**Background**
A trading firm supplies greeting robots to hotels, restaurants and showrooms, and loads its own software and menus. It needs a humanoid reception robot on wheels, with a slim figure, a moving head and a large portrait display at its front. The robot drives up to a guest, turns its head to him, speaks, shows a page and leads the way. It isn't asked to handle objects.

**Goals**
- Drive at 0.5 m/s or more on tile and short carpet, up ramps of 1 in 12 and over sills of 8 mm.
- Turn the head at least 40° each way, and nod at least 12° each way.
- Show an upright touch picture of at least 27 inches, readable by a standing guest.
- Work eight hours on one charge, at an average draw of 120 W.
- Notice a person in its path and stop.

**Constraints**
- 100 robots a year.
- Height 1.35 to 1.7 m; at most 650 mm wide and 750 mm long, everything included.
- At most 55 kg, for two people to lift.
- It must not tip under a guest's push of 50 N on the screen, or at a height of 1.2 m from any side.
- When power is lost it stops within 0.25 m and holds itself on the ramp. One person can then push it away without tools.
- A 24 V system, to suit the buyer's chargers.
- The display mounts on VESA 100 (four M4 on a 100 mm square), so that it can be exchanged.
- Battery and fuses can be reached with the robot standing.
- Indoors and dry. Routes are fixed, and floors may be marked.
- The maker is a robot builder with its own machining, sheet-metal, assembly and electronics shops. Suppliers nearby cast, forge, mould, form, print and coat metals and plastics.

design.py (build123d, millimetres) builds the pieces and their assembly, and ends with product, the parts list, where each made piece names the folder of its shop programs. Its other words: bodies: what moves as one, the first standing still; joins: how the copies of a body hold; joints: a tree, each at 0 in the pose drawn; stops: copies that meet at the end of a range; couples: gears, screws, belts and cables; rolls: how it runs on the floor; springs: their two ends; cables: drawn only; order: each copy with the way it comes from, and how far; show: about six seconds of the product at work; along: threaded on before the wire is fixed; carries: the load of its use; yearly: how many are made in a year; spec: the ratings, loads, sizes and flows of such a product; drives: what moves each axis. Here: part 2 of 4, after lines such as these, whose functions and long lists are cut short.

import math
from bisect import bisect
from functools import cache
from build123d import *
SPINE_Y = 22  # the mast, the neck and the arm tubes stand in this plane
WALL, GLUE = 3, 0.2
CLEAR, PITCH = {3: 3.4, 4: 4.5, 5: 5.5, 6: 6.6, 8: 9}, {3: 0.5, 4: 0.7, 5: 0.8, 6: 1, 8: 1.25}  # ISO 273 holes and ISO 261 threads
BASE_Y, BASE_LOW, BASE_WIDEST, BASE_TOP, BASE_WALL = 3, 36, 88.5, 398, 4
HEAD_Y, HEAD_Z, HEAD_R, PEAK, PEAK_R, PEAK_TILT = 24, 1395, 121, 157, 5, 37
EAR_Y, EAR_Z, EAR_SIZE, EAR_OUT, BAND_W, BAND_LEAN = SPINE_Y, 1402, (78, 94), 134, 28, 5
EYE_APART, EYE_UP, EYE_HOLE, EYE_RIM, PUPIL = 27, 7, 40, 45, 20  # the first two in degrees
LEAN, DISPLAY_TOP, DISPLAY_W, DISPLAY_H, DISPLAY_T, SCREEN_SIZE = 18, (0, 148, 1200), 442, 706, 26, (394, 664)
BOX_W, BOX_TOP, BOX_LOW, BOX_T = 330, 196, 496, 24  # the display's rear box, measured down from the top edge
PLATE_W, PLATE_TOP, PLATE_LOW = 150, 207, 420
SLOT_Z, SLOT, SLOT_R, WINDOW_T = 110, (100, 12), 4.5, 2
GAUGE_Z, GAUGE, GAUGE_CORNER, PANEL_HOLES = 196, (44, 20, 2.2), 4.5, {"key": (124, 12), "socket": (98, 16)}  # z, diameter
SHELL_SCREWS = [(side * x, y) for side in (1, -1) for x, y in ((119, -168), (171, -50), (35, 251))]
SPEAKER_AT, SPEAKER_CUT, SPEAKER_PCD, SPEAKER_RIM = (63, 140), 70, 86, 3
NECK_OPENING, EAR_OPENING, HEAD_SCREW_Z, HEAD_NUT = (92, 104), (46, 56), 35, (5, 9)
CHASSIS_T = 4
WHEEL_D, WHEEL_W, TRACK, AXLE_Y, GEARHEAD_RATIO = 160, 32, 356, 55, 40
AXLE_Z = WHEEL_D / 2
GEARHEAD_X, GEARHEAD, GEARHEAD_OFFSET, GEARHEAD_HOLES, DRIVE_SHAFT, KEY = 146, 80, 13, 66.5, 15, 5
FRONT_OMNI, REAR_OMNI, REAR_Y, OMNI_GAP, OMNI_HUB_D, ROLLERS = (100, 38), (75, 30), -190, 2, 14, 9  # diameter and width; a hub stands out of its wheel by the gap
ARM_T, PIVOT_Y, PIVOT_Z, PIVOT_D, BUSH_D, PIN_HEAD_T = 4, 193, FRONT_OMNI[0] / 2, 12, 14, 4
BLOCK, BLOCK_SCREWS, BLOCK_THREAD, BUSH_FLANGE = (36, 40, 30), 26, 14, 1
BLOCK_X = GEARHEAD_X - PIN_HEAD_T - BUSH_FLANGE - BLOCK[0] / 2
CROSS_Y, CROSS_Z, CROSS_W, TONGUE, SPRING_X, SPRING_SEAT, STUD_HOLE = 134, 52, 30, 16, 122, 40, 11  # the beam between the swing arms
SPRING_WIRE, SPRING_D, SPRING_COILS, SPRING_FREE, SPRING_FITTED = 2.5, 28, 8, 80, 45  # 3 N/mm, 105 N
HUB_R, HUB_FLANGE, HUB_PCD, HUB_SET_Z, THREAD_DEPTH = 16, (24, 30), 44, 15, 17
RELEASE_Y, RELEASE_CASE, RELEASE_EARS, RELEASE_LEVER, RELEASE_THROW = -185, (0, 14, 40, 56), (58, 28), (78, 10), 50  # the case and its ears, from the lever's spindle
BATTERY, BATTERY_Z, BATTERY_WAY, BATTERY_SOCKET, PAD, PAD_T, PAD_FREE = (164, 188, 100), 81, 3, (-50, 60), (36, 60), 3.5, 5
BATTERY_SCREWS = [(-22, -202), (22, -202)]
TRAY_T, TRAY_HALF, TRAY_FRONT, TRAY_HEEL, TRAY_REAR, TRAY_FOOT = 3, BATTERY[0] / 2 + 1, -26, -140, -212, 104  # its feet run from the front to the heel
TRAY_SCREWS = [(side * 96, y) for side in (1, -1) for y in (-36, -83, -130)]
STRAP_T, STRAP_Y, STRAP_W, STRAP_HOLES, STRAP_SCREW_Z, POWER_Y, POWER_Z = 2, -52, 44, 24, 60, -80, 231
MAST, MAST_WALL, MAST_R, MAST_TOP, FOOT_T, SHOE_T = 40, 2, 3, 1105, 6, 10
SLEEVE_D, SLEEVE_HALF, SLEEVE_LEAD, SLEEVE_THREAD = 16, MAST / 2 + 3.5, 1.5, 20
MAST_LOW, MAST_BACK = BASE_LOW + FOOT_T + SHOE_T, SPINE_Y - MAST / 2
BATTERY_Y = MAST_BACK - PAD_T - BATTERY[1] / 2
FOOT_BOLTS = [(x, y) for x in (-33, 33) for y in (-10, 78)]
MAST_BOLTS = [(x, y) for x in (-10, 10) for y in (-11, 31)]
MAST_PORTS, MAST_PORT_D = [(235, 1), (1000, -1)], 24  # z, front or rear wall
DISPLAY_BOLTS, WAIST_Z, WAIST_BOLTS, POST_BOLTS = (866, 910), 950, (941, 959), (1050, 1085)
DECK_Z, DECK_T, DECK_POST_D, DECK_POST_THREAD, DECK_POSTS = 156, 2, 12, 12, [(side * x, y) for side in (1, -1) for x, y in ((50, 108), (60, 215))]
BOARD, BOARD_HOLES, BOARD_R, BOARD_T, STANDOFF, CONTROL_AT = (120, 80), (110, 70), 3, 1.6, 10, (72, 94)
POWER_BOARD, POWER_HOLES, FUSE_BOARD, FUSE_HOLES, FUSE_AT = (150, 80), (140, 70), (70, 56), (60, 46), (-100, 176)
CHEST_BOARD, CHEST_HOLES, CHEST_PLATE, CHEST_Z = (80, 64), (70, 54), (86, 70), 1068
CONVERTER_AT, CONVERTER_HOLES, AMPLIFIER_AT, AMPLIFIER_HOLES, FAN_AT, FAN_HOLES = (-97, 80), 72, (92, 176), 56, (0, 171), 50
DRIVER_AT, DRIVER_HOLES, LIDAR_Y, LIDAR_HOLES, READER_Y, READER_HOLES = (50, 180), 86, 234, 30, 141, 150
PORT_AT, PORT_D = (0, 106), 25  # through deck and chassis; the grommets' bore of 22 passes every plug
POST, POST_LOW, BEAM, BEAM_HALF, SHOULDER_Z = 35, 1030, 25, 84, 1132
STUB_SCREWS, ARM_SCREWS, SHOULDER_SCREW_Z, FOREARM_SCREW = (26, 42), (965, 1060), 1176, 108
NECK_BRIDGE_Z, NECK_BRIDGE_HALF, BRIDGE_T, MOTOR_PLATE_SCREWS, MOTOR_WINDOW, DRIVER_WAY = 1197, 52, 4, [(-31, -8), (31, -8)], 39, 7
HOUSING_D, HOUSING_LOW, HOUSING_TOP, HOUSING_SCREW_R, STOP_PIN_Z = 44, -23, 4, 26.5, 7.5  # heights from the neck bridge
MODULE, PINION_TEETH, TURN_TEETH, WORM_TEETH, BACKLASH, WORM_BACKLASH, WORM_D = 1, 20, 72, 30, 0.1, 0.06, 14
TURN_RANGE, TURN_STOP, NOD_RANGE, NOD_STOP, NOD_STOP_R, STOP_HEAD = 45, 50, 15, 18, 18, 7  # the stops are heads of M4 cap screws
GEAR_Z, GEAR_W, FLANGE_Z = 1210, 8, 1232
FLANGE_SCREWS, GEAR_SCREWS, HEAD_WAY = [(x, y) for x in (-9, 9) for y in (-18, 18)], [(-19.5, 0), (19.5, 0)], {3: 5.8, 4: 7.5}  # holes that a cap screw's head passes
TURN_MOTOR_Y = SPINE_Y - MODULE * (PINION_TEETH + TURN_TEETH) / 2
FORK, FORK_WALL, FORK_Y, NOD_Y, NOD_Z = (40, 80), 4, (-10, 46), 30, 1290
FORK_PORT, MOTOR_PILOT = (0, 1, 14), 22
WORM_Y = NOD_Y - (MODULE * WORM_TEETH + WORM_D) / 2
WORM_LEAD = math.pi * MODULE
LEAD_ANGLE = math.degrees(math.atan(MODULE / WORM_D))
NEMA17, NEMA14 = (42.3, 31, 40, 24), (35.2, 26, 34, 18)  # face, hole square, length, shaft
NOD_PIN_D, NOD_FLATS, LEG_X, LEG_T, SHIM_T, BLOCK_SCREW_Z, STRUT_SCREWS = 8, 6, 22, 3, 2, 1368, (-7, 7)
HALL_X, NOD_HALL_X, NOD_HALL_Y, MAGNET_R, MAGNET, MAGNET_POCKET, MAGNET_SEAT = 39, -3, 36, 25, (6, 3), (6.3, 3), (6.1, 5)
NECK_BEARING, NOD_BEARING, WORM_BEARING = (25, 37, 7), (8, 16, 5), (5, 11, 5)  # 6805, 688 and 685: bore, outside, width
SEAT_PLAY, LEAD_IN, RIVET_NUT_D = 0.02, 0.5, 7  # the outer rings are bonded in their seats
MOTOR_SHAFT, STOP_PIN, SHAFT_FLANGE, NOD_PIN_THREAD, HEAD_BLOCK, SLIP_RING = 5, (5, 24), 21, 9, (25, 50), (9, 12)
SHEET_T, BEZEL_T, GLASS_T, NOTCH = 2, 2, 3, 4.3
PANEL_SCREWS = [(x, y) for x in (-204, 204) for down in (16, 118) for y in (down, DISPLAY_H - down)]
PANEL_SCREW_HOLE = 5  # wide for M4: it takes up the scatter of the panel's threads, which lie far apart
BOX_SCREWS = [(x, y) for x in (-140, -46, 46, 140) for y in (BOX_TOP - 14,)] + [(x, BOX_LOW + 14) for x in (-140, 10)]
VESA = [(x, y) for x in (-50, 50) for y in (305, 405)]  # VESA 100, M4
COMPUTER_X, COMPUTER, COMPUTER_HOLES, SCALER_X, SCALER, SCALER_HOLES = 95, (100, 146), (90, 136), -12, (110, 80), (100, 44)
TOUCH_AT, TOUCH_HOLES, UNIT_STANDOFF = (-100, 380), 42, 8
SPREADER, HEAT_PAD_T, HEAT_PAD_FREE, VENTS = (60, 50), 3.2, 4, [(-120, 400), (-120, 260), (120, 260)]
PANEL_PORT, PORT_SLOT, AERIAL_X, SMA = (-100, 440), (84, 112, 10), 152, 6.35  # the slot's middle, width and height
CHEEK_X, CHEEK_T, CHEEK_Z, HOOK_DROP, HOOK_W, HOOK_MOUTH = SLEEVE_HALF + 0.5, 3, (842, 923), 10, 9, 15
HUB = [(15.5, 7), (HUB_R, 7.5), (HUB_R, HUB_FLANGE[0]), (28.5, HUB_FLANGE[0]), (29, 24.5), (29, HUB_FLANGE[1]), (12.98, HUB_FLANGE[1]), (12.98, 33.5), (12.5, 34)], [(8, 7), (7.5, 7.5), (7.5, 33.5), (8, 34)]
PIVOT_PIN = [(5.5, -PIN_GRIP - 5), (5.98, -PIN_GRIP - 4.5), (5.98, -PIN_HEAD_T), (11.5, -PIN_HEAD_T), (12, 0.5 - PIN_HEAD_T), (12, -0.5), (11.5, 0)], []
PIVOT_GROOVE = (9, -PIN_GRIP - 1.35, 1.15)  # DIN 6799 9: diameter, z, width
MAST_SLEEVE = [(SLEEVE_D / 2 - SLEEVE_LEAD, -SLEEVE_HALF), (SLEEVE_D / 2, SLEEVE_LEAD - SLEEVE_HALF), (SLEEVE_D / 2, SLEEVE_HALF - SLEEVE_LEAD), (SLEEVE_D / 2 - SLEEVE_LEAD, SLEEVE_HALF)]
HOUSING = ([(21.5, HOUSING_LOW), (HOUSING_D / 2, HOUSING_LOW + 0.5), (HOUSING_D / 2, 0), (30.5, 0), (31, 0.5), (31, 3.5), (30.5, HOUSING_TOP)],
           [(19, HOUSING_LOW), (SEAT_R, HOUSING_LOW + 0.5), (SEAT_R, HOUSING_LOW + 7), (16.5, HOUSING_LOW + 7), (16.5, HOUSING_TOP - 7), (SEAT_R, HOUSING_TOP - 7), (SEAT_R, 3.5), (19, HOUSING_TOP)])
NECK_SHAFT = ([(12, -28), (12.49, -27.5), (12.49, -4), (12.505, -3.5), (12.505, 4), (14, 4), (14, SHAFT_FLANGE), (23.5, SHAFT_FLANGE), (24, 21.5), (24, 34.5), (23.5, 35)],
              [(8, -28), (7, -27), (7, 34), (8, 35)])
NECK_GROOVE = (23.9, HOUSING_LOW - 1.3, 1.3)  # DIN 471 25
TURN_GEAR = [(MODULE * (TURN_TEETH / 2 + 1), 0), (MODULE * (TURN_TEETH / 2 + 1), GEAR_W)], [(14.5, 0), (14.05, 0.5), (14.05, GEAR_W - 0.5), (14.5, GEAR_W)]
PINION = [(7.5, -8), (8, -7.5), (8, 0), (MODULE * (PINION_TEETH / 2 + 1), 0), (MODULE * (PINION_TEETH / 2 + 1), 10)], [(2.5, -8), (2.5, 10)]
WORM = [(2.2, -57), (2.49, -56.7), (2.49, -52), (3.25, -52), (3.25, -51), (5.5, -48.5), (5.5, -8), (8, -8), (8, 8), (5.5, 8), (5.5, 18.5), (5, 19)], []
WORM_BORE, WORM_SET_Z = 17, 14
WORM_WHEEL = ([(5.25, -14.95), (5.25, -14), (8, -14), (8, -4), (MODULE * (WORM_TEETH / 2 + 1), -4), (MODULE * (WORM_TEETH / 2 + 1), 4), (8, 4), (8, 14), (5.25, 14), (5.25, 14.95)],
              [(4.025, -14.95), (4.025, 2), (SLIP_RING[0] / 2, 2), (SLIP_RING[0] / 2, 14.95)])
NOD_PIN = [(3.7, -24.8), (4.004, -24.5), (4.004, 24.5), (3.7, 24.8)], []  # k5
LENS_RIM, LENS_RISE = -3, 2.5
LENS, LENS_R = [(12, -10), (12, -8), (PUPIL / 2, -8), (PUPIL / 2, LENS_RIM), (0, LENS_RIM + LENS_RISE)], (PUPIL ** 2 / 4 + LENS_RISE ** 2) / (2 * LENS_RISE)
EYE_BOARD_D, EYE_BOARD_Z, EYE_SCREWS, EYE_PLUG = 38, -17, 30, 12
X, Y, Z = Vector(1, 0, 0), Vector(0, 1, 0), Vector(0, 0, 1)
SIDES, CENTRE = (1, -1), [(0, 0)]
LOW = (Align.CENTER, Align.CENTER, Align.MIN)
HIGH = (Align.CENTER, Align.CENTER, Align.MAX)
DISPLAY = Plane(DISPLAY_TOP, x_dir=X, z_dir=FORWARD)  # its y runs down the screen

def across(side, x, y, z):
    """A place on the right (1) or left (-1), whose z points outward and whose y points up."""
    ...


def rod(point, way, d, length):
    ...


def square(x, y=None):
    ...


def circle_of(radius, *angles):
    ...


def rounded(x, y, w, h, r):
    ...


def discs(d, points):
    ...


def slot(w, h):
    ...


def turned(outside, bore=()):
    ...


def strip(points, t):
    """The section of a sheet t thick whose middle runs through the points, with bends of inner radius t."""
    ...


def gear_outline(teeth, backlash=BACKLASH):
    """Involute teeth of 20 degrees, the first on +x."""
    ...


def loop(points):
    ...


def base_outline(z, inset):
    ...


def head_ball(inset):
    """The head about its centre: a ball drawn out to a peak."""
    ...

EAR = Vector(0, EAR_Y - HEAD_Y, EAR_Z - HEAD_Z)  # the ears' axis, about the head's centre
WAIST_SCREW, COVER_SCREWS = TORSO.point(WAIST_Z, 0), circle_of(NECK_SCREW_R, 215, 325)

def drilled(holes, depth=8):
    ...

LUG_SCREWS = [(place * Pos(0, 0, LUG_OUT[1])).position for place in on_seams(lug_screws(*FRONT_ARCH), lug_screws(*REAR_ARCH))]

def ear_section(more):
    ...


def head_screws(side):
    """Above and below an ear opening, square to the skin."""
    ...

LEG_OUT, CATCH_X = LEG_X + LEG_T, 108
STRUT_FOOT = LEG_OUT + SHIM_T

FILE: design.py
@cache
def make_right_strut():
    """Carries the head, to which its flange is screwed under the ear pod"""
    with BuildPart() as strut:
        extrude(Pos(100, 0, 0) * ear_section(6), 30)
        add([rod(EAR + Vector(100, 0, up * HEAD_SCREW_Z), X, 12, 30) for up in SIDES])
        add(head_ball(-0.05), mode=Mode.SUBTRACT)
        extrude(Pos(STRUT_FOOT, 0, 0) * ear_section(-0.4), 130 - STRUT_FOOT)
        add(head_ball(-WALL), mode=Mode.INTERSECT)
        extrude(Pos(STRUT_FOOT + 4, 0, 0) * ear_section(-2.8), 110, mode=Mode.SUBTRACT)
        add([rod(EAR + Y * y, X, 4.5, 40) for y in STRUT_SCREWS] + drilled([(place * Pos(0, 0, 1), CLEAR[3]) for place in head_screws(1)], 2), mode=Mode.SUBTRACT)
        with Locations(EAR + X * (CATCH_X - 2.5)):
            Box(5, 70, 11, mode=Mode.SUBTRACT)  # windows for the ear pod's catches
    return strut.part


def make_left_strut():
    return mirror(make_right_strut(), Plane.YZ)


def make_strut_shim():
    """Taken from sheet of 0.5 to 3.5 to suit the width of the moulded head"""
    with BuildPart() as shim:
        with BuildSketch():
            RectangleRounded(30, 24, 4)
            add(discs(CLEAR[4], [(y, 0) for y in STRUT_SCREWS]), mode=Mode.SUBTRACT)
        extrude(amount=SHIM_T)
    return shim.part


def ear_dome(inset):
    """A flat oval dome that rises out of the head's side."""
    rows = [(100, 1), (110, 1), (118, 0.96), (125, 0.84), (130, 0.62), (EAR_OUT - 1, 0.32), (EAR_OUT, 0.1)]
    sections = [[EAR + Vector(x - inset * (1 - share), (EAR_SIZE[0] / 2 - inset) * share * c, (EAR_SIZE[1] / 2 - inset) * share * s) for c, s in circle_of(1, *range(9, 360, 18))] for x, share in rows]
    return Solid.make_loft([loop(points) for points in sections])


@cache
def make_right_ear():
    reach = EAR_OPENING[0] / 2 - 3
    with BuildPart() as pod:
        add(ear_dome(0))
        add(ear_dome(2), mode=Mode.SUBTRACT)
        add(head_ball(-0.1), mode=Mode.SUBTRACT)
        for side in SIDES:  # catches with a barb of 0.9, a lead-in, and a back of 60 degrees that lets the pod be levered off
            with BuildSketch(Plane(EAR - Z * 5)):
                corners = [(CATCH_X - 4, reach - 2.4), (131.2, reach - 2.4), (130.5, reach), (CATCH_X + 0.05, reach), (CATCH_X - 0.45, reach + 0.9), (CATCH_X - 1.2, reach + 0.9), (CATCH_X - 4, reach - 0.4)]
                Polygon(*[(x, side * y) for x, y in corners][::side], align=None)
            extrude(amount=10, dir=Z)
    return pod.part


def make_left_ear():
    return mirror(make_right_ear(), Plane.YZ)


def make_headband():
    with BuildPart() as band:
        with Locations(Pos(EAR + Y * 4) * Rot(-BAND_LEAN, 0, 0) * Pos(0, 0, 20)):
            Box(300, BAND_W, 130, align=LOW)
        add(head_ball(-WALL), mode=Mode.INTERSECT)
        add(head_ball(-0.1), mode=Mode.SUBTRACT)
        with BuildSketch(Plane(EAR, x_dir=Y, z_dir=X)):
            Ellipse(*(size / 2 + 0.6 for size in EAR_SIZE))
        extrude(amount=150, both=True, mode=Mode.SUBTRACT)
    return band.part


def make_eye_socket():
    """z points out of the head, from its skin. A dish with a rim, and two posts for the lamp board."""
    r, rim = EYE_HOLE / 2 - 0.25, EYE_RIM / 2
    drop = lambda radius: math.sqrt(HEAD_R ** 2 - radius ** 2) - HEAD_R + 0.05
    with BuildPart() as socket:
        add(turned([(r, -8), (r, drop(r)), (rim, drop(rim)), (rim, drop(rim) + 1), (r, drop(r) + 1.2)], [(PUPIL / 2 + 0.25, -8), (PUPIL / 2 + 0.25, LENS_RIM)]))
        with Locations((0, 0, EYE_BOARD_Z + BOARD_T)), GridLocations(EYE_SCREWS, 0, 2, 1):
            Cylinder(2.6, -7 - EYE_BOARD_Z - BOARD_T, align=LOW)
            Cylinder(0.85, 7, align=LOW, mode=Mode.SUBTRACT)
    return socket.part


def make_eye_lens():
    with BuildPart() as lens:
        with BuildSketch(Plane.XZ):
            with BuildLine():
                Polyline(LENS[-1], (0, LENS[0][1]), *LENS[:-1])
                RadiusArc(LENS[-1], LENS[-2], LENS_R)
            make_face()
        revolve(axis=Axis.Z)
    return lens.part


def make_eye_board():
    with BuildPart() as board:
        with BuildSketch():
            Circle(EYE_BOARD_D / 2)
            with GridLocations(EYE_SCREWS, 0, 2, 1):
                Circle(1.1, mode=Mode.SUBTRACT)
        extrude(amount=BOARD_T)
    return board.part


# ---------------------------------------------------------------- Chassis and drives

def pair(centre, apart):
    return [(centre[0] + side * apart / 2, centre[1]) for side in SIDES]


FRONT_X, REAR_X = GEARHEAD_X + ARM_T + OMNI_GAP + FRONT_OMNI[1] / 2, TRAY_HALF - TRAY_T - OMNI_GAP - REAR_OMNI[1] / 2
REAR_Z, REAR_NUT_X = REAR_OMNI[0] / 2, REAR_X - REAR_OMNI[1] / 2 - OMNI_GAP
BLOCK_HOLES = [(x, PIVOT_Y + y) for x, y in square(2 * BLOCK_X, BLOCK_SCREWS)]
STUDS, RELEASE_SCREWS = pair((0, CROSS_Y), 2 * SPRING_X), pair((0, RELEASE_Y + RELEASE_EARS[1]), RELEASE_EARS[0])
STRAP_SCREWS = [y for y, _ in pair((STRAP_Y, 0), STRAP_HOLES)]
DRIVER_SCREWS = [spot for side in SIDES for spot in pair((side * DRIVER_AT[0], DRIVER_AT[1]), DRIVER_HOLES)]
READER_SCREWS, LIDAR_FEET = pair((0, READER_Y), READER_HOLES), square(LIDAR_HOLES)[1:3]
STAND_SCREWS = [(x, LIDAR_Y + y) for x, y in LIDAR_FEET]
CHASSIS_THREADS = TRAY_SCREWS + DRIVER_SCREWS + READER_SCREWS + RELEASE_SCREWS  # M4
BOARD_POSTS = [(at_x + x, at_y + y) for (at_x, at_y), holes in ((CONTROL_AT, BOARD_HOLES), (FUSE_AT, FUSE_HOLES)) for x, y in square(*holes)]
UNIT_SCREWS = pair(CONVERTER_AT, CONVERTER_HOLES) + pair(AMPLIFIER_AT, AMPLIFIER_HOLES)
FAN_SCREWS = [(FAN_AT[0] + x, FAN_AT[1] + y) for x, y in square(FAN_HOLES)[::3]]


def make_chassis_plate():
    with BuildPart() as plate:
        with BuildSketch():
            add(Face(base_outline(BASE_LOW, 1).moved(Pos(0, 0, -BASE_LOW))))
            for side in SIDES:
                add(rounded(side * TRACK / 2, AXLE_Y, WHEEL_W + 8, WHEEL_D - 8, 6), mode=Mode.SUBTRACT)
                add(rounded(side * FRONT_X, PIVOT_Y, FRONT_OMNI[1] + 2 * OMNI_GAP, FRONT_OMNI[0], 8), mode=Mode.SUBTRACT)
                add(rounded(side * REAR_X, REAR_Y, REAR_OMNI[1] + 2 * OMNI_GAP, REAR_OMNI[0] + 2 * OMNI_GAP, 8), mode=Mode.SUBTRACT)
                add(rounded(side * (REAR_X - 3), REAR_Y, REAR_OMNI[1] + 29, 36, 3), mode=Mode.SUBTRACT)  # for the tray's leg and the wheel's bolt
            add(Pos(0, RELEASE_Y) * rounded(*RELEASE_CASE[:2], *(size + 1 for size in RELEASE_CASE[2:]), 3), mode=Mode.SUBTRACT)
            for d, points in ((9, FOOT_BOLTS + MAST_BOLTS + STUDS), (6.6, BLOCK_HOLES), (5.5, SHELL_SCREWS + DECK_POSTS),
                              (4.5, STAND_SCREWS + [(point.X, point.Y) for point in LUG_SCREWS]), (PORT_D, [PORT_AT]), (4, CHASSIS_THREADS)):
                add(discs(d, points), mode=Mode.SUBTRACT)
        extrude(amount=CHASSIS_T, dir=Z)
    return plate.part


def hat(span, height, foot, width, t):
    """A top hat across x whose feet stand on z = 0; span and height are inside."""
    a, b = span / 2 + t / 2, height + t / 2
    return extrude(Plane.XZ * strip([(-foot, t / 2), (-a, t / 2), (-a, b), (a, b), (a, t / 2), (foot, t / 2)], t), width / 2, both=True, mode=Mode.PRIVATE)


def make_swing_arm():
    """About its pivot: x forward, y up. It trails, so that a wheel that pulls hard is pressed down harder."""
    ax, az, cross, margin, boss = AXLE_Y - PIVOT_Y, AXLE_Z - PIVOT_Z, CROSS_Y - PIVOT_Y, GEARHEAD / 2 + 2, 12
    low, top = az + GEARHEAD_OFFSET - margin, az + GEARHEAD_OFFSET + margin
    with BuildPart() as arm:
        with BuildSketch() as outline:
            Polygon((ax - margin, low), (ax + margin, low), (cross - CROSS_W / 2, -5), (boss, -boss), (boss, boss), (ax + margin, top), (ax - margin, top), align=None)
            fillet(outline.vertices(), 8)
            add([discs(8.4, CENTRE), discs(34.4, [(ax, az)]), discs(6.6, [(ax + a, az + GEARHEAD_OFFSET + b) for a, b in square(GEARHEAD_HOLES)])], mode=Mode.SUBTRACT)
            with Locations((cross, CROSS_Z + ARM_T / 2 - PIVOT_Z)):
                Rectangle(TONGUE + 0.3, ARM_T + 0.3, mode=Mode.SUBTRACT)
        extrude(amount=ARM_T)
    return arm.part


def make_cross_beam():
    """Its tongues place the two swing arms for welding, and the springs bear on it. It twists, about 13 N for each mm between the wheels:
    both keep their grip on an uneven floor, and under a side push the near one takes the load."""
    with BuildPart() as beam:
        with BuildSketch():
            Rectangle(2 * GEARHEAD_X, CROSS_W)
            Rectangle(2 * (GEARHEAD_X + ARM_T), TONGUE)
            add(discs(SPRING_SEAT, pair((0, 0), 2 * SPRING_X)))
            add(discs(STUD_HOLE, pair((0, 0), 2 * SPRING_X)), mode=Mode.SUBTRACT)
        extrude(amount=ARM_T)
    return beam.part


def make_drive_spring():
    """Presses a drive wheel on the floor; the nut on its stud sets it."""
    return sleeve(SPRING_D, SPRING_D - 2 * SPRING_WIRE, SPRING_FITTED)


def tapped(point, way, d, depth):
    """A blind thread, and the rest of its tap drill's hole."""
    return [rod(point, way, d, depth), rod(point, way, round(d - PITCH[d] + 0.01, 1), depth + 3 * PITCH[d])]


def make_pivot_block():
    """Screwed on from below. Its pin carries a swing arm and, on the same axis, a front wheel, which thus stays put as the arm swings."""
    with BuildPart() as block:
        Box(*BLOCK, align=LOW)
        with Locations(*[across(side, BLOCK[0] / 2, 0, PIVOT_Z - BASE_LOW) for side in SIDES]):
            CounterSinkHole(BUSH_D / 2, BUSH_D / 2 + LEAD_IN, BLOCK[0] / 2, 90)
        for side in SIDES:
            add(tapped((0, side * BLOCK_SCREWS / 2, 0), Z, 6, BLOCK_THREAD), mode=Mode.SUBTRACT)
    return block.part


def groove(d, z, width):
    return turned([(20, z), (20, z + width)], [(d / 2, z), (d / 2, z + width)])


def make_pivot_pin():
    with BuildPart() as pin:
        add(turned(*PIVOT_PIN))
        add([groove(*PIVOT_GROOVE), *tapped((0, 0, 0), -Z, 8, THREAD_DEPTH)], mode=Mode.SUBTRACT)
    return pin.part


KEYWAY = DRIVE_SHAFT / 2 + 2.3  # DIN 6885, 5 x 5
HUB_SCREWS = circle_of(HUB_PCD / 2, 45, 135, 225, 315)


def make_wheel_hub():
    with BuildPart() as hub:
        add(turned(*HUB))
        with Locations((KEYWAY / 2, 0, 0)):
            Box(KEYWAY, KEY, 40, align=LOW, mode=Mode.SUBTRACT)
        add([rod((x, y, HUB_FLANGE[0]), Z, 5, 8) for x, y in HUB_SCREWS] + [rod((0, 0, HUB_SET_Z), X, 5, 17)], mode=Mode.SUBTRACT)
    return hub.part


POWER_BACK = Plane((0, POWER_Y, POWER_Z), x_dir=X, z_dir=-Y).location


def make_battery_tray():
    """A shelf, level with the rear arch, on which the battery slides in and out. Its legs carry the rear wheels."""
    t, relief, boss = TRAY_T, BASE_LOW + 10, 12
    with BuildPart() as tray:
        add(Pos(0, (TRAY_FRONT + TRAY_REAR) / 2, BASE_LOW) * hat(2 * (TRAY_HALF - t), BATTERY_Z - t - BASE_LOW, TRAY_FOOT, TRAY_FRONT - TRAY_REAR, t))
        with Locations((0, TRAY_HEEL, relief)):
            Box(2 * TRAY_FOOT, TRAY_HEEL - TRAY_REAR, relief, align=(Align.CENTER, Align.MAX, Align.MAX), mode=Mode.SUBTRACT)
        for x in (-TRAY_HALF, TRAY_HALF - t):
            with BuildSketch(Plane.YZ.offset(x)) as lug, Locations((REAR_Y, relief)):
                Trapezoid(2 * boss + 8, relief - REAR_Z + boss, 80, rotation=180, align=(Align.CENTER, Align.MIN))
                fillet(lug.vertices().group_by(Axis.Y)[0], 8)
            extrude(amount=t)
        add([rod((-TRAY_HALF, y, z), X, d, 2 * TRAY_HALF) for y, z, d in ((REAR_Y, REAR_Z, 8.4), *((y, STRAP_SCREW_Z, 4) for y in STRAP_SCREWS))], mode=Mode.SUBTRACT)
        extrude(discs(5, TRAY_SCREWS) + discs(6.4, BATTERY_SCREWS), BATTERY_Z, mode=Mode.SUBTRACT)
    return tray.part


def make_battery_pad():
    """Foam on the mast, which the battery squeezes by 30%."""
    with BuildPart() as pad:
        extrude(rounded(0, 0, *PAD, 5), PAD_FREE)
    return pad.part


def make_battery_strap():
    """Guides the battery's front end with 1 of play. Its upright holds the power board above the battery's way."""
    t, low, roof = STRAP_T, STRAP_SCREW_Z - 8, BATTERY_Z + BATTERY[2] + 1 + STRAP_T / 2
    a, rear, wall = TRAY_HALF + t / 2, STRAP_Y - STRAP_W / 2, POWER_Y - t / 2
    with BuildPart() as strap:
        extrude(Plane.XZ.offset(-STRAP_Y) * strip([(-a, low), (-a, roof), (a, roof), (a, low)], t), STRAP_W / 2, both=True)
        extrude(Plane.YZ * strip([(rear, roof), (wall, roof), (wall, POWER_Z + POWER_BOARD[1] / 2 + 3)], t), POWER_BOARD[0] / 2 + 3, both=True)
        fillet(strap.edges().filter_by(Axis.Y).group_by(Axis.Z)[-1], 5)
        extrude(POWER_BACK * discs(4.2, square(*POWER_HOLES)), t, mode=Mode.SUBTRACT)
        add([rod((-TRAY_HALF - t, y, STRAP_SCREW_Z), X, 5, 2 * (TRAY_HALF + t)) for y in STRAP_SCREWS], mode=Mode.SUBTRACT)
    return strap.part


def make_deck_post():
    length = DECK_Z - BASE_LOW
    with BuildPart() as post:
        Cylinder(DECK_POST_D / 2, length, align=LOW)
        add(tapped((0, 0, 0), Z, 5, DECK_POST_THREAD) + tapped((0, 0, length), -Z, 5, DECK_POST_THREAD), mode=Mode.SUBTRACT)
    return post.part


def make_deck():
    with BuildPart() as deck:
        with BuildSketch():
            add(rounded(0, 138, 280, 176, 14))
            add([discs(5.5, DECK_POSTS), discs(4.2, BOARD_POSTS + UNIT_SCREWS + FAN_SCREWS), *(rounded(FAN_AT[0] + x, FAN_AT[1], 5, 2 * math.sqrt(27 ** 2 - x * x) - 2, 2) for x in range(-21, 22, 7)), discs(PORT_D, [PORT_AT])], mode=Mode.SUBTRACT)
        extrude(amount=DECK_T)
    return deck.part


def card(size, holes):
    with BuildPart() as board:
        with BuildSketch():
            RectangleRounded(*size, BOARD_R)
            add(discs(3.2, square(*holes)), mode=Mode.SUBTRACT)
        extrude(amount=BOARD_T)
    return board.part


def make_power_board():
    return card(POWER_BOARD, POWER_HOLES)


def make_fuse_board():
    """Behind the left cap: a fuse for each lead of the 12 V rail."""
    return card(FUSE_BOARD, FUSE_HOLES)


def make_control_board():
    return card(BOARD, BOARD_HOLES)


def make_chest_board():
    """Behind the hatch: the leads of the head, the display and the microphone plug in here."""
    return card(CHEST_BOARD, CHEST_HOLES)


def make_chest_plate():
    """Under the heads of the post's bolts."""
    with BuildPart() as plate:
        with BuildSketch():
            RectangleRounded(*CHEST_PLATE, 4)
            add([discs(4.2, square(*CHEST_HOLES)), discs(CLEAR[5], [(0, z - CHEST_Z) for z in POST_BOLTS])], mode=Mode.SUBTRACT)
        extrude(amount=DECK_T)
    return plate.part


LIDAR_Z = SLOT_Z - 27


def make_lidar_stand():
    height = LIDAR_Z - BASE_LOW
    with BuildPart() as stand:
        extrude(rounded(0, 0, 40, 40, 5), height)
        extrude(rounded(0, 0, 35, 35, 3), height - 10, mode=Mode.SUBTRACT)
        extrude(discs(9, LIDAR_FEET), height)
        add([rod((x, y, 0), Z, 3.4, 11) for x, y in LIDAR_FEET] + [rod((x, y, height), -Z, 2.3, 10) for x, y in square(LIDAR_HOLES)[::3]], mode=Mode.SUBTRACT)
    return stand.part


# ---------------------------------------------------------------- Mast, shoulder frame and neck

def box_section(w, h, wall, r):
    with BuildSketch() as section:
        RectangleRounded(w, h, r)
        RectangleRounded(w - 2 * wall, h - 2 * wall, r - wall, mode=Mode.SUBTRACT)
    return section.sketch


# Heights, the way in, diameter and depth
MAST_HOLES = [(DISPLAY_BOLTS, X, SLEEVE_D + 0.2, MAST), (WAIST_BOLTS, Y, RIVET_NUT_D, MAST_WALL), (POST_BOLTS, Y, CLEAR[5], MAST_WALL), *(([z], -side * Y, MAST_PORT_D, MAST_WALL) for z, side in MAST_PORTS)]


def make_mast():
    with BuildPart() as mast:
        extrude(box_section(MAST, MAST, MAST_WALL, MAST_R), MAST_TOP - MAST_LOW)
        add([rod(way * -MAST / 2 + Z * (z - MAST_LOW), way, d, depth + 1) for heights, way, d, depth in MAST_HOLES for z in heights], mode=Mode.SUBTRACT)
    return mast.part


def make_mast_sleeve():
    """Takes a display bolt at each end. It stands 3.5 out of the mast, clear of its own welds, and its chamfers lead the cheeks on."""
    with BuildPart() as piece:
        add(turned(MAST_SLEEVE))
        add([cut for end in SIDES for cut in tapped(Z * end * SLEEVE_HALF, -end * Z, 8, SLEEVE_THREAD)], mode=Mode.SUBTRACT)
    return piece.part


def make_mast_foot():
    """Stays on the chassis, and spreads the mast's moment."""
    with BuildPart() as foot:
        with BuildSketch():
            add(rounded(0, 34, 94, 112, 6))
            add(discs(9, FOOT_BOLTS + MAST_BOLTS), mode=Mode.SUBTRACT)
        extrude(amount=FOOT_T)
    return foot.part


def make_mast_shoe():
    """Welded to the mast and bolted from below. It stands between the brakes, the deck and the battery."""
    with BuildPart() as shoe:
        with BuildSketch():
            add(rounded(0, 12, MAST + 10, 70, 4))
            add(discs(8, MAST_BOLTS), mode=Mode.SUBTRACT)
        extrude(amount=SHOE_T)
    return shoe.part


def make_shoulder_post():
    with BuildPart() as post:
        extrude(box_section(POST, POST, MAST_WALL, MAST_R), SHOULDER_Z - BEAM / 2 - POST_LOW)
        add([rod((0, -POST, z - POST_LOW), Y, RIVET_NUT_D, POST) for z in POST_BOLTS], mode=Mode.SUBTRACT)
    return post.part


def make_shoulder_beam():
    with BuildPart() as beam:
        extrude(Plane.YZ * box_section(BEAM, BEAM, MAST_WALL, MAST_R), BEAM_HALF, both=True)
        add([rod((side * x, -BEAM / 2, 0), Y, CLEAR[5], MAST_WALL) for side in SIDES for x in STUB_SCREWS], mode=Mode.SUBTRACT)
    return beam.part


STOP_ANGLE = TURN_STOP + math.degrees(math.asin((STOP_PIN[0] + STOP_HEAD) / 2 / HOUSING_SCREW_R))
HOUSING_SCREWS = circle_of(HOUSING_SCREW_R, 90 - STOP_ANGLE, 90 + STOP_ANGLE, 210, 330)  # the shaft's pin meets the first two
PLATE_SCREWS = [(x, TURN_MOTOR_Y - SPINE_Y + y) for x, y in MOTOR_PLATE_SCREWS]


def make_neck_bridge():
    """About the neck's axis, its top at z = 0."""
    t, motor, drop = BRIDGE_T, TURN_MOTOR_Y - SPINE_Y, SHOULDER_Z + BEAM / 2 - NECK_BRIDGE_Z
    a = NECK_BRIDGE_HALF - t / 2
    with BuildPart() as bridge:
        extrude(Plane.XZ.offset(-34) * strip([(-a, drop), (-a, -t / 2), (a, -t / 2), (a, drop)], t), 104)
        with BuildSketch(Plane.YZ):
            Polygon((-70, 1), (-70, -20), (-9, drop), (9, drop), (34, -20), (34, 1), align=None)
        extrude(amount=60, both=True, mode=Mode.INTERSECT)
        with BuildSketch():
            add([discs(HOUSING_D + 0.3, [(0, 0)]), rounded(0, motor, MOTOR_WINDOW, MOTOR_WINDOW, 4), discs(4, HOUSING_SCREWS + PLATE_SCREWS), discs(3, [(HALL_X, 0)])])
            add(discs(DRIVER_WAY, COVER_SCREWS))  # a screwdriver reaches the neck cover through these
        extrude(amount=-t, mode=Mode.SUBTRACT)
    return bridge.part


def make_motor_plate():
    """Screwed on from below, through the hatch. Its wide holes let the backlash be set."""
    with BuildPart() as plate:
        with BuildSketch():
            add([rounded(0, 0, 43, 43, 4), rounded(0, MOTOR_PLATE_SCREWS[0][1], 76, 14, 4)])
            add([discs(MOTOR_PILOT + 0.3, CENTRE), discs(CLEAR[3], square(NEMA17[1])), discs(5, MOTOR_PLATE_SCREWS)], mode=Mode.SUBTRACT)
        extrude(amount=BRIDGE_T)
    return plate.part


def make_neck_housing():
    with BuildPart() as housing:
        add(turned(*HOUSING))
        extrude(discs(CLEAR[4], HOUSING_SCREWS), HOUSING_TOP, mode=Mode.SUBTRACT)
    return housing.part


def make_neck_shaft():
    with BuildPart() as shaft:
        add(turned(*NECK_SHAFT))
        add([groove(*NECK_GROOVE), rod((0, 0, STOP_PIN_Z), Y, STOP_PIN[0] + SEAT_PLAY, 15)], mode=Mode.SUBTRACT)
        extrude(Plane.XY.offset(SHAFT_FLANGE) * (discs(CLEAR[4], FLANGE_SCREWS) + discs(4, GEAR_SCREWS)), 15, mode=Mode.SUBTRACT)
    return shaft.part


TURN_MAGNET = circle_of(MAGNET_R, TURN_RANGE)[0]  # it faces its switch when the head is turned fully to the right, so home is always sought that way


def make_turn_gear():
    with BuildPart() as gear:
        extrude(gear_outline(TURN_TEETH), GEAR_W, dir=Z)
        add(turned(TURN_GEAR[1]), mode=Mode.SUBTRACT)
        extrude(discs(CLEAR[4], GEAR_SCREWS) + discs(HEAD_WAY[4], FLANGE_SCREWS), GEAR_W, mode=Mode.SUBTRACT)
        with Locations((*TURN_MAGNET, GEAR_W - MAGNET_SEAT[1])):  # a drilled pocket, in which the shaft's flange shuts the magnet
            Cylinder(MAGNET_SEAT[0] / 2, MAGNET_SEAT[1], align=LOW, mode=Mode.SUBTRACT)
            Cone(0, MAGNET_SEAT[0] / 2, 0.3 * MAGNET_SEAT[0], align=HIGH, mode=Mode.SUBTRACT)
    return gear.part


def make_pinion():
    with BuildPart() as pinion:
        extrude(gear_outline(PINION_TEETH), PINION[0][-1][1], dir=Z)
        add(turned(PINION[0][:3]))
        add([turned(PINION[1]), rod((0, 0, -4), X, 3, 9)], mode=Mode.SUBTRACT)
    return pinion.part


NOD_MOTOR_SCREWS = [(x, WORM_Y - SPINE_Y + y) for x, y in square(NEMA14[1])]
FORK_FLOOR, FORK_ROOF = {HEAD_WAY[3]: NOD_MOTOR_SCREWS, FORK_PORT[2]: [FORK_PORT[:2]]}, {CLEAR[3]: NOD_MOTOR_SCREWS}

def make_neck_fork():
    """A length of box section on the neck's axis: the nod bearings sit in its sides, the motor on its top, reamed in line with the worm's bearing.
    The motor's screws go in through the floor, and then the fork is screwed to the shaft from below."""
    worm, top = WORM_Y - SPINE_Y, FORK[1]
    with BuildPart() as fork:
        with BuildSketch(Plane.XZ.offset(SPINE_Y - FORK_Y[1])), Locations((0, top / 2)):
            Rectangle(*FORK)
            Rectangle(*(size - 2 * FORK_WALL for size in FORK), mode=Mode.SUBTRACT)
        extrude(amount=FORK_Y[1] - FORK_Y[0])
        with Locations(*[across(side, FORK[0] / 2, NOD_Y - SPINE_Y, NOD_Z - FLANGE_Z) for side in SIDES]):
            CounterSinkHole((NOD_BEARING[1] + SEAT_PLAY) / 2, NOD_BEARING[1] / 2 + LEAD_IN, 2 * FORK_WALL, 90)
        add(rod((-FORK[0] / 2, NOD_Y - SPINE_Y, NOD_Z - NOD_STOP_R - FLANGE_Z), X, 4, FORK[0]), mode=Mode.SUBTRACT)
        with BuildSketch():
            add([discs(d, points) for d, points in FORK_FLOOR.items()] + [discs(WORM_BEARING[1] + SEAT_PLAY, [(0, worm)]), discs(4, FLANGE_SCREWS)])
        extrude(amount=FORK_WALL, mode=Mode.SUBTRACT)
        with BuildSketch(Plane.XY.offset(top)):
            add([discs(d, points) for d, points in FORK_ROOF.items()] + [discs(MOTOR_PILOT + SEAT_PLAY, [(0, worm)]), discs(3, [(NOD_HALL_X, NOD_HALL_Y - SPINE_Y)])])
        extrude(amount=-FORK_WALL, mode=Mode.SUBTRACT)
    return fork.part


def make_worm():
    """Single start, right hand; the lead angle of 4 degrees holds the head without a brake."""
    flank, pitch_r, gap = math.tan(math.radians(20)), WORM_D / 2, WORM_LEAD / 4 + WORM_BACKLASH / 2
    with BuildSketch(Plane.XZ) as section:
        Polygon(*[(pitch_r + h, side * (gap + h * flank)) for h, side in ((-1.25, -1), (1.2, -1), (1.2, 1), (-1.25, 1))], align=None)
    turn = Solid.sweep(section.sketch.face(), Wire([Edge.make_helix(WORM_LEAD, WORM_LEAD, pitch_r)]), is_frenet=True)
    with BuildPart() as worm:
        add(turned(*WORM))
        for k in range(-3, 4):
            add(turn.moved(Pos(0, 0, (k - 0.25) * WORM_LEAD)), mode=Mode.SUBTRACT)
        add([rod((0, 0, WORM[0][-1][1]), -Z, MOTOR_SHAFT, WORM_BORE), rod((0, 0, WORM[0][-1][1]), -Z, MOTOR_SHAFT - 0.2, WORM_BORE + 1), rod((0, 0, WORM_SET_Z), -Y, 3, 6)], mode=Mode.SUBTRACT)
    return worm.part


def make_worm_wheel():
    """A tolerance ring in its bore drives the pin. It slips at 3 N m, so a hand on the head loads the stops, and not the teeth."""
    twist = math.degrees(GEAR_W * math.tan(math.radians(LEAD_ANGLE)) / (MODULE * WORM_TEETH / 2))
    with BuildPart() as wheel:
        add(Solid.extrude_linear_with_rotation(gear_outline(WORM_TEETH, WORM_BACKLASH).moved(Pos(0, 0, -GEAR_W / 2) * Rot(0, 0, -twist / 2)), (0, 0, 0), Z * GEAR_W, twist))
        add(turned([(min(r, 8), z) for r, z in WORM_WHEEL[0] if abs(z) > GEAR_W / 2]))
        add(turned(WORM_WHEEL[1]), mode=Mode.SUBTRACT)
    return wheel.part


def make_nod_pin():
    end = NOD_PIN[0][-1][1]
    with BuildPart() as pin:
        add(turned(*NOD_PIN))
        with Locations(*[(a * (NOD_FLATS / 2 + 2), 0, b * (LEG_X + 2)) for a in SIDES for b in SIDES]):
            Box(4, 10, 4, mode=Mode.SUBTRACT)
        add(tapped((0, 0, end), -Z, 3, NOD_PIN_THREAD) + tapped((0, 0, -end), Z, 3, NOD_PIN_THREAD), mode=Mode.SUBTRACT)
    return pin.part


NOD_MAGNET = tuple(Vector(NOD_HALL_Y - NOD_Y, FLANGE_Z + FORK[1] + 7 - NOD_Z).rotate(Axis.Z, NOD_RANGE))[:2]  # it faces its switch when the head is bowed


def make_head_leg():
    """About the nod axis: x forward, y up. The ends of the curved slot are the nod's stops."""
    back, top = EAR_Y - NOD_Y, EAR_Z - NOD_Z
    with BuildPart() as leg:
        with BuildSketch() as outline:
            Polygon((-13, -26), (14, -26), (14, 40), (back + 15, top + 12), (back - 15, top + 12), (back - 15, top - 40), align=None)
            fillet(outline.vertices(), 6)
            with BuildLine(mode=Mode.PRIVATE) as swing:
                CenterArc((0, 0), NOD_STOP_R, -90 - NOD_STOP, 2 * NOD_STOP)
            SlotArc(swing.wire(), STOP_HEAD + 0.6, mode=Mode.SUBTRACT)
            add(discs(NOD_PIN_D + 0.1, [(0, 0)]) & rounded(0, 0, NOD_FLATS + 0.1, 12, 1), mode=Mode.SUBTRACT)
            add([discs(4.5, [(back + y, top) for y in STRUT_SCREWS] + [(back, BLOCK_SCREW_Z - NOD_Z)]), discs(MAGNET_POCKET[0], [NOD_MAGNET])], mode=Mode.SUBTRACT)
        extrude(amount=LEG_T)
    return leg.part


HEAD_BLOCK_HOLES = [(y, 0) for y in STRUT_SCREWS] + [(0, BLOCK_SCREW_Z - EAR_Z)]


def make_head_block():
    """Between the two legs, about the ears' axis."""
    low = BLOCK_SCREW_Z - EAR_Z
    with BuildPart() as block:
        with Locations((0, 0, low / 2)):
            Box(2 * LEG_X, *HEAD_BLOCK)
        add([rod((-LEG_X, y, z), X, 4, 2 * LEG_X) for y, z in HEAD_BLOCK_HOLES], mode=Mode.SUBTRACT)
    return block.part


# ---------------------------------------------------------------- Display: x across, y down from the top edge, z out of the screen

CASE_BACK, BOX_BACK = -DISPLAY_T, -DISPLAY_T - BOX_T
SOCKET_Y, SOCKET_Z = BOX_LOW - SHEET_T - 0.5, CASE_BACK - BOX_T / 2  # the sockets' face, close behind the middle of the box's slot
UNIT_SEAT = CASE_BACK + SHEET_T - UNIT_STANDOFF
UNIT_FACE = UNIT_SEAT - BOARD_T
COMPUTER_AT, SCALER_AT = (COMPUTER_X, SOCKET_Y - COMPUTER[1] / 2), (SCALER_X, SOCKET_Y - SCALER[1] / 2)
COMPUTER_POSTS, SCALER_POSTS = ([(at_x + x, at_y + y) for x, y in square(*holes)] for (at_x, at_y), holes in ((COMPUTER_AT, COMPUTER_HOLES), (SCALER_AT, SCALER_HOLES)))
SPREADER_Z = BOX_BACK + SHEET_T + HEAT_PAD_T
TOUCH_POSTS = pair(TOUCH_AT, TOUCH_HOLES)
UNIT_POSTS = COMPUTER_POSTS + SCALER_POSTS + TOUCH_POSTS


def pan(x_half, y0, y1, floor, rim, lip=0):
    """A tray folded from one sheet, open toward +z, with notched corners; lip: flanges along its upper and lower edge."""
    t, notch = SHEET_T, NOTCH
    top, a, b = (rim - t / 2, y0 + t / 2, y1 - t / 2)
    long_way = [(a - lip, top), (a, top), (a, floor + t / 2), (b, floor + t / 2), (b, top), (b + lip, top)] if lip else [(a, rim), (a, floor + t / 2), (b, floor + t / 2), (b, rim)]
    with BuildPart() as tray:
        extrude(Plane.YZ * strip(long_way, t), x_half - notch, both=True)
        c = x_half - t / 2
        extrude(Plane.XZ.offset(-y1 + notch) * strip([(-c, rim - 2 * bool(lip)), (-c, floor + t / 2), (c, floor + t / 2), (c, rim - 2 * bool(lip))], t), y1 - y0 - 2 * notch)
    return tray.part


def make_display_case():
    with BuildPart() as case:
        add(pan(DISPLAY_W / 2, 0, DISPLAY_H, CASE_BACK, -BEZEL_T))
        with BuildSketch(Plane.XY.offset(CASE_BACK)):
            add([discs(PANEL_SCREW_HOLE, PANEL_SCREWS), discs(5.4, BOX_SCREWS), discs(4.2, UNIT_POSTS), rounded(*PANEL_PORT, 40, 24, 6)])
        extrude(amount=SHEET_T, mode=Mode.SUBTRACT)
    return case.part


def make_rear_box():
    """It is the computer's heat sink: 15 W lose 5 K in the pad and about 23 K from this sheet to the room."""
    with BuildPart() as box:
        add(pan(BOX_W / 2, BOX_TOP, BOX_LOW, BOX_BACK, CASE_BACK, lip=22))
        with BuildSketch(Plane.XY.offset(BOX_BACK)):
            add([discs(4.5, BOX_SCREWS), discs(5.4, VESA)])
            with Locations(*VENTS), GridLocations(9, 0, 6, 1):
                SlotOverall(60, 4, rotation=90)  # vents
        extrude(amount=BOX_T, mode=Mode.SUBTRACT)
        extrude(Plane.XZ.offset(-BOX_LOW) * (rounded(PORT_SLOT[0], SOCKET_Z, *PORT_SLOT[1:], 3) + discs(6.5, [(AERIAL_X, SOCKET_Z)])), SHEET_T, mode=Mode.SUBTRACT)
    return box.part


def make_case_corner():
    """Closes and rounds a notched corner of the case or the rear box; a welded corner would be ground smooth"""
    with BuildPart() as corner:
        Box(NOTCH, NOTCH, BOX_T, align=Align.MIN)
        fillet([edge for edge in corner.edges() if edge.distance_to((0, 0, 0)) < GLUE], 3.5)
    return corner.part


def corners_of(x_half, y0, y1, z):
    return [DISPLAY.location * Pos(x, y, z) * Rot(0, 0, 90 * k) for k, (x, y) in enumerate(((-x_half, y0), (x_half, y0), (x_half, y1), (-x_half, y1)))]


def make_bezel():
    with BuildPart() as bezel:
        with BuildSketch(), Locations((0, DISPLAY_H / 2)):
            RectangleRounded(DISPLAY_W, DISPLAY_H, 3)
            RectangleRounded(*SCREEN_SIZE, 1, mode=Mode.SUBTRACT)
        extrude(amount=-BEZEL_T)
    return bezel.part


def make_mount_plate():
    with BuildPart() as plate:
        with BuildSketch():
            add(rounded(0, (PLATE_TOP + PLATE_LOW) / 2, PLATE_W, PLATE_LOW - PLATE_TOP, 4))
            add(discs(4.5, VESA), mode=Mode.SUBTRACT)
        extrude(amount=-CHEEK_T)
    return plate.part


def make_cheek():
    """x forward, y up; its slanted edge is welded to the mount plate. The display is pushed on 10 high, and drops with its hooks onto the four loosened bolts.
    They carry it while they are tightened, which draws each cheek in by 0.5"""
    back = DISPLAY.from_local_coords((0, 0, BOX_BACK - CHEEK_T))
    edge = lambda z: (back.Y + (back.Z - z) * math.tan(math.radians(LEAN)), z)
    rear = MAST_BACK
    with BuildPart() as cheek:
        with BuildSketch() as outline:
            Polygon((rear, CHEEK_Z[0]), edge(CHEEK_Z[0]), edge(CHEEK_Z[1]), (rear, CHEEK_Z[1]), align=None)
            fillet(outline.vertices().group_by(Axis.X)[0], 4)
            for z in DISPLAY_BOLTS:
                add(Pos(SPINE_Y, z - HOOK_DROP / 2) * slot(HOOK_W, HOOK_DROP + HOOK_W), mode=Mode.SUBTRACT)
                way_in = [(rear, HOOK_MOUTH / 2), (rear + 8, HOOK_W / 2), (SPINE_Y, HOOK_W / 2)]
                Polygon(*[(y, z - HOOK_DROP + side * half) for side in (-1, 1) for y, half in way_in[::-side]], align=None, mode=Mode.SUBTRACT)
        extrude(amount=CHEEK_T)
    return cheek.part


# ---------------------------------------------------------------- Standard parts

def sleeve(outer, inner, length):
    return turned([(outer / 2, 0), (outer / 2, length)], [(inner / 2, 0), (inner / 2, length)] if inner else [])


@cache
def screw(kind, d, length):
    """The head stands on z = 0, the shank points down."""
    size = {"ISO4762": {3: (5.5, 3), 4: (7, 4), 5: (8.5, 5), 6: (10, 6), 8: (13, 8)}, "ISO7380": {3: (5.7, 1.65), 4: (7.6, 2.2), 5: (9.5, 2.75), 6: (10.5, 3.3), 8: (14, 4.4)},
            "TAPPING": {2.2: (4.2, 1.8), 2.9: (5.5, 2.4), 3.5: (6.6, 2.9), 4.2: (8, 3.5)}, "ISO10642": {4: (8.96, 0)}, "ISO4026": {d: (d, 0)}}
    r, (wide, high) = d / 2, size[kind][d]
    head = {"ISO4762": [(r, 0), (wide / 2, 0), (wide / 2, 0.9 * high), (0.45 * wide, high)], "ISO10642": [(r, r - wide / 2), (wide / 2, 0)], "ISO4026": [(r, 0)]}
    head = head.get(kind, [(r, 0), (wide / 2, 0), (wide / 2, 0.3 * high), (0.42 * wide, 0.7 * high), (0.28 * wide, high)])
    tip = [(0.1 * d, -length), (r, 0.8 * d - length)] if kind == "TAPPING" else [(0.38 * d, -length), (r, 0.12 * d - length)]
    with BuildPart() as piece:
        add(turned(tip + head))
        with BuildSketch(Plane.XY.offset(high)):
            if kind == "TAPPING":
                Rectangle(0.45 * wide, 0.12 * wide)
                Rectangle(0.12 * wide, 0.45 * wide)
            else:
                RegularPolygon(d * {"ISO4762": 0.4, "ISO4026": 0.25}.get(kind, 0.3), 6, major_radius=False)
        extrude(amount=-0.6 * high or -0.5 * d, mode=Mode.SUBTRACT)
    return piece.part


def nut(d, flats, high, collar=0):
    with BuildPart() as piece:
        with BuildSketch():
            RegularPolygon(flats / 2, 6, major_radius=False)
        extrude(amount=high)
        if collar:
            Cylinder(0.46 * flats, high + collar, align=LOW)
        Cylinder(d / 2, high + collar, align=LOW, mode=Mode.SUBTRACT)
    return piece.part


def hex_screw(d, flats, high, length):
    with BuildPart() as piece:
        with BuildSketch():
            RegularPolygon(flats / 2, 6, major_radius=False)
        extrude(amount=high)
        add(turned([(0.38 * d, -length), (d / 2, 0.12 * d - length), (d / 2, 0)]))
    return piece.part


def clinch_nut(d, shank, body, high):
    return turned([(shank / 2, -0.9), (shank / 2, 0), (body / 2, 0), (body / 2, high)], [(d / 2, -0.9), (d / 2, high)])


def clip(groove_d, outer, t, mouth_w):
    with BuildPart() as piece:
        add(sleeve(outer, groove_d, t))
        Box(mouth_w, outer, t, align=(Align.CENTER, Align.MIN, Align.MIN), mode=Mode.SUBTRACT)
    return piece.part


def race(bearing, outer):
    """The outer or the inner ring of a ball bearing."""
    bore, outside, width = bearing
    between = bore + (outside - bore) * 0.32
    return sleeve(outside, between + 0.4, width) if outer else sleeve(between, bore, width)


GROMMETS = {"Mast grommet": (MAST_PORT_D, MAST_WALL), "Deck grommet": (PORT_D, DECK_T), "Chassis grommet": (PORT_D, CHASSIS_T)}


def grommet(d, t):
    """Its groove takes the sheet from z = 0 to t."""
    return turned([(d / 2 + 1.5, -1.5), (d / 2 + 1.5, 0), (d / 2, 0), (d / 2, t), (d / 2 + 1.5, t), (d / 2 + 1.5, t + 1.5)], [(d / 2 - 1.5, -1.5), (d / 2 - 1.5, t + 1.5)])


def make_neck_bush():
    r = FORK_PORT[2] / 2
    return turned([(r + 0.03, 0), (r + 0.03, FORK_WALL), (r + 1, FORK_WALL), (r + 1, FORK_WALL + 1)], [(r - 0.8, 0), (r - 0.8, FORK_WALL + 1)])


def insert():
    return turned([(2.5, -6), (2.5, 0)], [(2, -6), (2, 0)])


def dowel(d, length):
    return turned([(d / 2 - 0.4, 0), (d / 2, 0.4), (d / 2, length - 0.4), (d / 2 - 0.4, length)])


def blocks(*parts, holes=()):
    """A bought unit's outside: rounded blocks (x, y, w, h, corner, z from, z to), less holes."""
    with BuildPart() as unit:
        for x, y, w, h, r, z0, z1 in parts:
            extrude(Plane.XY.offset(z0) * (discs(w, [(x, y)]) if 2 * r >= w == h else rounded(x, y, w, h, r)), z1 - z0)
        if holes:
            add(list(holes), mode=Mode.SUBTRACT)
    return unit.part


def barrel(d, z0, z1, x=0, y=0):
    return x, y, d, d, d / 2, z0, z1


# ---------------------------------------------------------------- Bought units

GEARHEAD_SCREWS, BRAKE_LUG = [(x, GEARHEAD_OFFSET + y) for x, y in square(GEARHEAD_HOLES)], 18


def make_gearmotor():
    body = (0, GEARHEAD_OFFSET, GEARHEAD, GEARHEAD, 6)
    return blocks((*body, -45, 0), (0, GEARHEAD_OFFSET, GEARHEAD - 1, GEARHEAD - 1, 6, -54, -45), barrel(76, -96, -54, y=GEARHEAD_OFFSET), barrel(34, 0, 3),
                  holes=[rod((0, 0, -20), Z, DRIVE_SHAFT + 0.1, 24), *(rod((x, y, 0), -Z, 6, 16) for x, y in GEARHEAD_SCREWS)])


def make_wheel_brake():
    """On the motor's rear end. Springs apply it and current frees it; so does its lever, pulled toward either of the lugs that take a Bowden cable."""
    lugs = [(side * BRAKE_LUG, GEARHEAD_OFFSET + 36, 6, 28, 2, -120, -114) for side in SIDES]
    return blocks(barrel(66, -120, -96, y=GEARHEAD_OFFSET), (0, GEARHEAD_OFFSET + 40, 10, 20, 3, -118.5, -115.5), *lugs)


def make_release_case():
    """Hangs in a window of the chassis; z = 0 is its underside. Two pegs end the lever's throw."""
    x, y, w, h = RELEASE_CASE
    peg = RELEASE_THROW / 2 + math.degrees(math.asin((RELEASE_LEVER[1] + 5) / 2 / 16))
    pegs = [barrel(5, -8, 0, *spot) for spot in circle_of(16, -90 - peg, -90 + peg)]
    return blocks((x, y, w + 6, h + 6, 3, 0, 2), (0, RELEASE_EARS[1], RELEASE_EARS[0] + 12, 14, 3, 0, 2), (*RELEASE_CASE, 3, 2, 30), *pegs,
                  holes=[rod((0, 0, 0), Z, 10.1, 14), rod((0, 0, 10), Z, 16.2, 4), *(rod((*spot, 0), Z, CLEAR[4], 2) for spot in pair((0, RELEASE_EARS[1]), RELEASE_EARS[0]))])


def make_release_lever():
    """Its tip lies under the rear edge of the skirt, where a finger or a shoe throws it over."""
    length, width = RELEASE_LEVER
    return blocks(barrel(16, 10.05, 13.95), barrel(10, -4, 10.05), barrel(16, -9, -4), (0, -length / 2, width, length, 4, -9, -4))


def make_gearmotor_shaft():
    return blocks(barrel(DRIVE_SHAFT, -19.9, 35), holes=[Solid.make_box(4, KEY, 24, Plane((DRIVE_SHAFT / 2 - 3, -KEY / 2, 9)))])


def make_key():
    return blocks((DRIVE_SHAFT / 2 - 3 + KEY / 2, 0, KEY, KEY, 0.2, 10, 32))


def make_wheel_rim():
    with BuildPart() as rim:
        add(turned([(62, 16), (62, 48)], [(58, 16), (56, 30), (13, 30), (13, 34), (56, 34), (58, 48)]))
        add([rod((x, y, 29), Z, d, 6) for d, r, turns in ((5.5, HUB_PCD / 2, range(45, 360, 90)), (16, 43, range(0, 360, 60))) for x, y in circle_of(r, *turns)], mode=Mode.SUBTRACT)
    return rim.part


def make_tyre():
    with BuildPart() as tyre:
        add(turned([(WHEEL_D / 2, 16), (WHEEL_D / 2, 16 + WHEEL_W)], [(62, 16), (62, 16 + WHEEL_W)]))
        fillet(tyre.edges().filter_by(GeomType.CIRCLE).group_by(SortBy.RADIUS)[-1], 8)
    return tyre.part


def omni_wheel(d, w):
    """Two staggered rows of rollers let it run sideways, so it needs no room to swivel."""
    r = w / 4 - 0.5
    with BuildPart() as roller:
        with BuildSketch(Plane.XZ), Locations((d / 2 - r, 0)):
            Circle(r)
        revolve(axis=Axis.Z, revolution_arc=0.75 * 360 / ROLLERS)
    with BuildPart() as wheel:
        add(turned([(d / 2 - r - 1, -w / 2), (d / 2 - r - 1, w / 2)], [(OMNI_HUB_D / 2 + 0.05, -w / 2), (OMNI_HUB_D / 2 + 0.05, w / 2)]))
        for side in SIDES:
            with Locations((0, 0, side * w / 4)), PolarLocations(0, ROLLERS, start_angle=side * 90 / ROLLERS):
                add(roller.part)
    return wheel.part


def omni_hub(w):
    """The inner rings of its bearings and the spacer between them, which an M8 bolt clamps."""
    r, inner, end = OMNI_HUB_D / 2, w / 2 + 0.1, w / 2 + OMNI_GAP
    return turned([(r + 2, -end), (r + 2, -inner), (r, -inner), (r, inner), (r + 2, inner), (r + 2, end)], [(4.05, -end), (4.05, end)])


def stepper(size):
    face, holes, length, _ = size
    return blocks((0, 0, face, face, 4, -8, 0), (0, 0, face - 0.6, face - 0.6, 7, 9 - length, -8), (0, 0, face, face, 4, -length, 9 - length), barrel(MOTOR_PILOT, 0, 2),
                  holes=[rod((0, 0, -10), Z, 5.1, 13), *(rod((x, y, 0), -Z, 3, 6) for x, y in square(holes))])


def stepper_shaft(size):
    return blocks(barrel(5, -9.9, size[3]), holes=[Solid.make_box(1, 6, size[3], Plane((2, -3, 3)))])


def make_hall_switch():
    return blocks((0, 0, 14, 10, 1, 0, 6), (-10.5, 0, 11, 5, 0.5, 5, 9), holes=[rod((0, 0, 0), Z, 3.2, 9)])


def make_battery():
    """On its rear face: a folding handle, an upright socket, and the foot by which it is screwed down."""
    rear, (socket_x, socket_z) = -BATTERY[1] / 2, BATTERY_SOCKET
    with BuildPart() as pack:
        add(blocks((0, 0, *BATTERY[:2], 6, 0, BATTERY[2]), (0, rear - 8, 64, 26, 4, 0, 2), (socket_x, rear - 7, 20, 18, 2, socket_z - 20, socket_z),
                   holes=[rod((x, y - BATTERY_Y, 0), Z, CLEAR[5], 2) for x, y in BATTERY_SCREWS]))
        extrude(Plane.XZ.offset(-rear) * (rounded(6, 70, 84, 40, 10) - rounded(6, 70, 72, 28, 4)), 6)
    return pack.part


def flanged_unit(w, h, high, apart, d, t=2):
    """A cased unit on a base with a screw hole at each end."""
    return blocks((0, 0, apart + 10, h, 3, 0, t), (0, 0, w, h, 2, t, high), holes=[rod((x, 0, 0), Z, d, t) for x, _ in pair((0, 0), apart)])


def make_fan():
    with BuildPart() as fan:
        add(blocks((0, 0, 60, 60, 4, 0, 15), holes=[rod((0, 0, 0), Z, 56, 15), *(rod((x, y, 0), Z, 3.4, 15) for x, y in square(FAN_HOLES))]))
        add(blocks(barrel(26, 0, 14), (0, 0, 58, 3, 0.5, 0, 2), (0, 0, 3, 58, 0.5, 0, 2)))
    return fan.part


def make_fan_guard():
    with BuildPart() as guard:
        with BuildSketch():
            add([discs(d, CENTRE) - discs(d - 3, CENTRE) for d in (16, 30, 44, 58)] + [discs(8, square(FAN_HOLES))])
            for turn in (45, -45):
                Rectangle(70, 1.6, rotation=turn)
            add(discs(3.4, square(FAN_HOLES)), mode=Mode.SUBTRACT)
        extrude(amount=1.5)
    return guard.part


def make_lidar():
    return blocks((0, 0, 38.6, 38.6, 4, 0, 3), barrel(35, 3, 33.5), holes=[rod((x, y, 0), Z, 3.1, 3) for x, y in square(LIDAR_HOLES)[::3]])


def make_speaker():
    with BuildPart() as speaker:
        add(turned([(22, -32), (22, -16), (34, -1), (34, 0), (38.5, 0), (38.5, SPEAKER_RIM)], [(0, -32), (0, -8), (10, -9), (33, SPEAKER_RIM)]))
        for x, y in circle_of(SPEAKER_PCD / 2, 45, 135, 225, 315):
            add(blocks(barrel(13, 0, SPEAKER_RIM, x, y), holes=[rod((x, y, 0), Z, 3.8, SPEAKER_RIM)]))
    return speaker.part


def panel_fitting(d, bezel, high, deep, *front):
    """Its bezel lies on z = 0; the threaded barrel goes through the wall."""
    return blocks(barrel(bezel, 0, high), barrel(d, -12, 0), barrel(d - 3, -deep, -12), *front)


def make_gauge():
    with BuildPart() as gauge:
        with BuildSketch() as bezel:
            Rectangle(GAUGE[0] + 6, GAUGE[1] + 7)
            chamfer(bezel.vertices(), GAUGE_CORNER)
        extrude(amount=2)
        add(blocks((0, 0, *GAUGE, -18, 0)))
        add(blocks((0, 0, 36, 14, 1, 1, 2)), mode=Mode.SUBTRACT)
        with BuildSketch(Plane.XZ):  # a catch at each end
            Polygon(*[(side * (GAUGE[0] / 2 + out), z) for side in SIDES for out, z in ((0, -11), (0.6, -7), (0.6, -6))[::side]], align=None)
        extrude(amount=4, both=True)
    return gauge.part


def sleeved(d, bezel, deep):
    """A sensor in a rubber sleeve, which is 0.3 over its hole and has a lip behind the wall."""
    return blocks(barrel(d + bezel, 0, 1.5), barrel(d + 0.3, -deep, 0), barrel(d + 1.5, -5.5, -4.2))
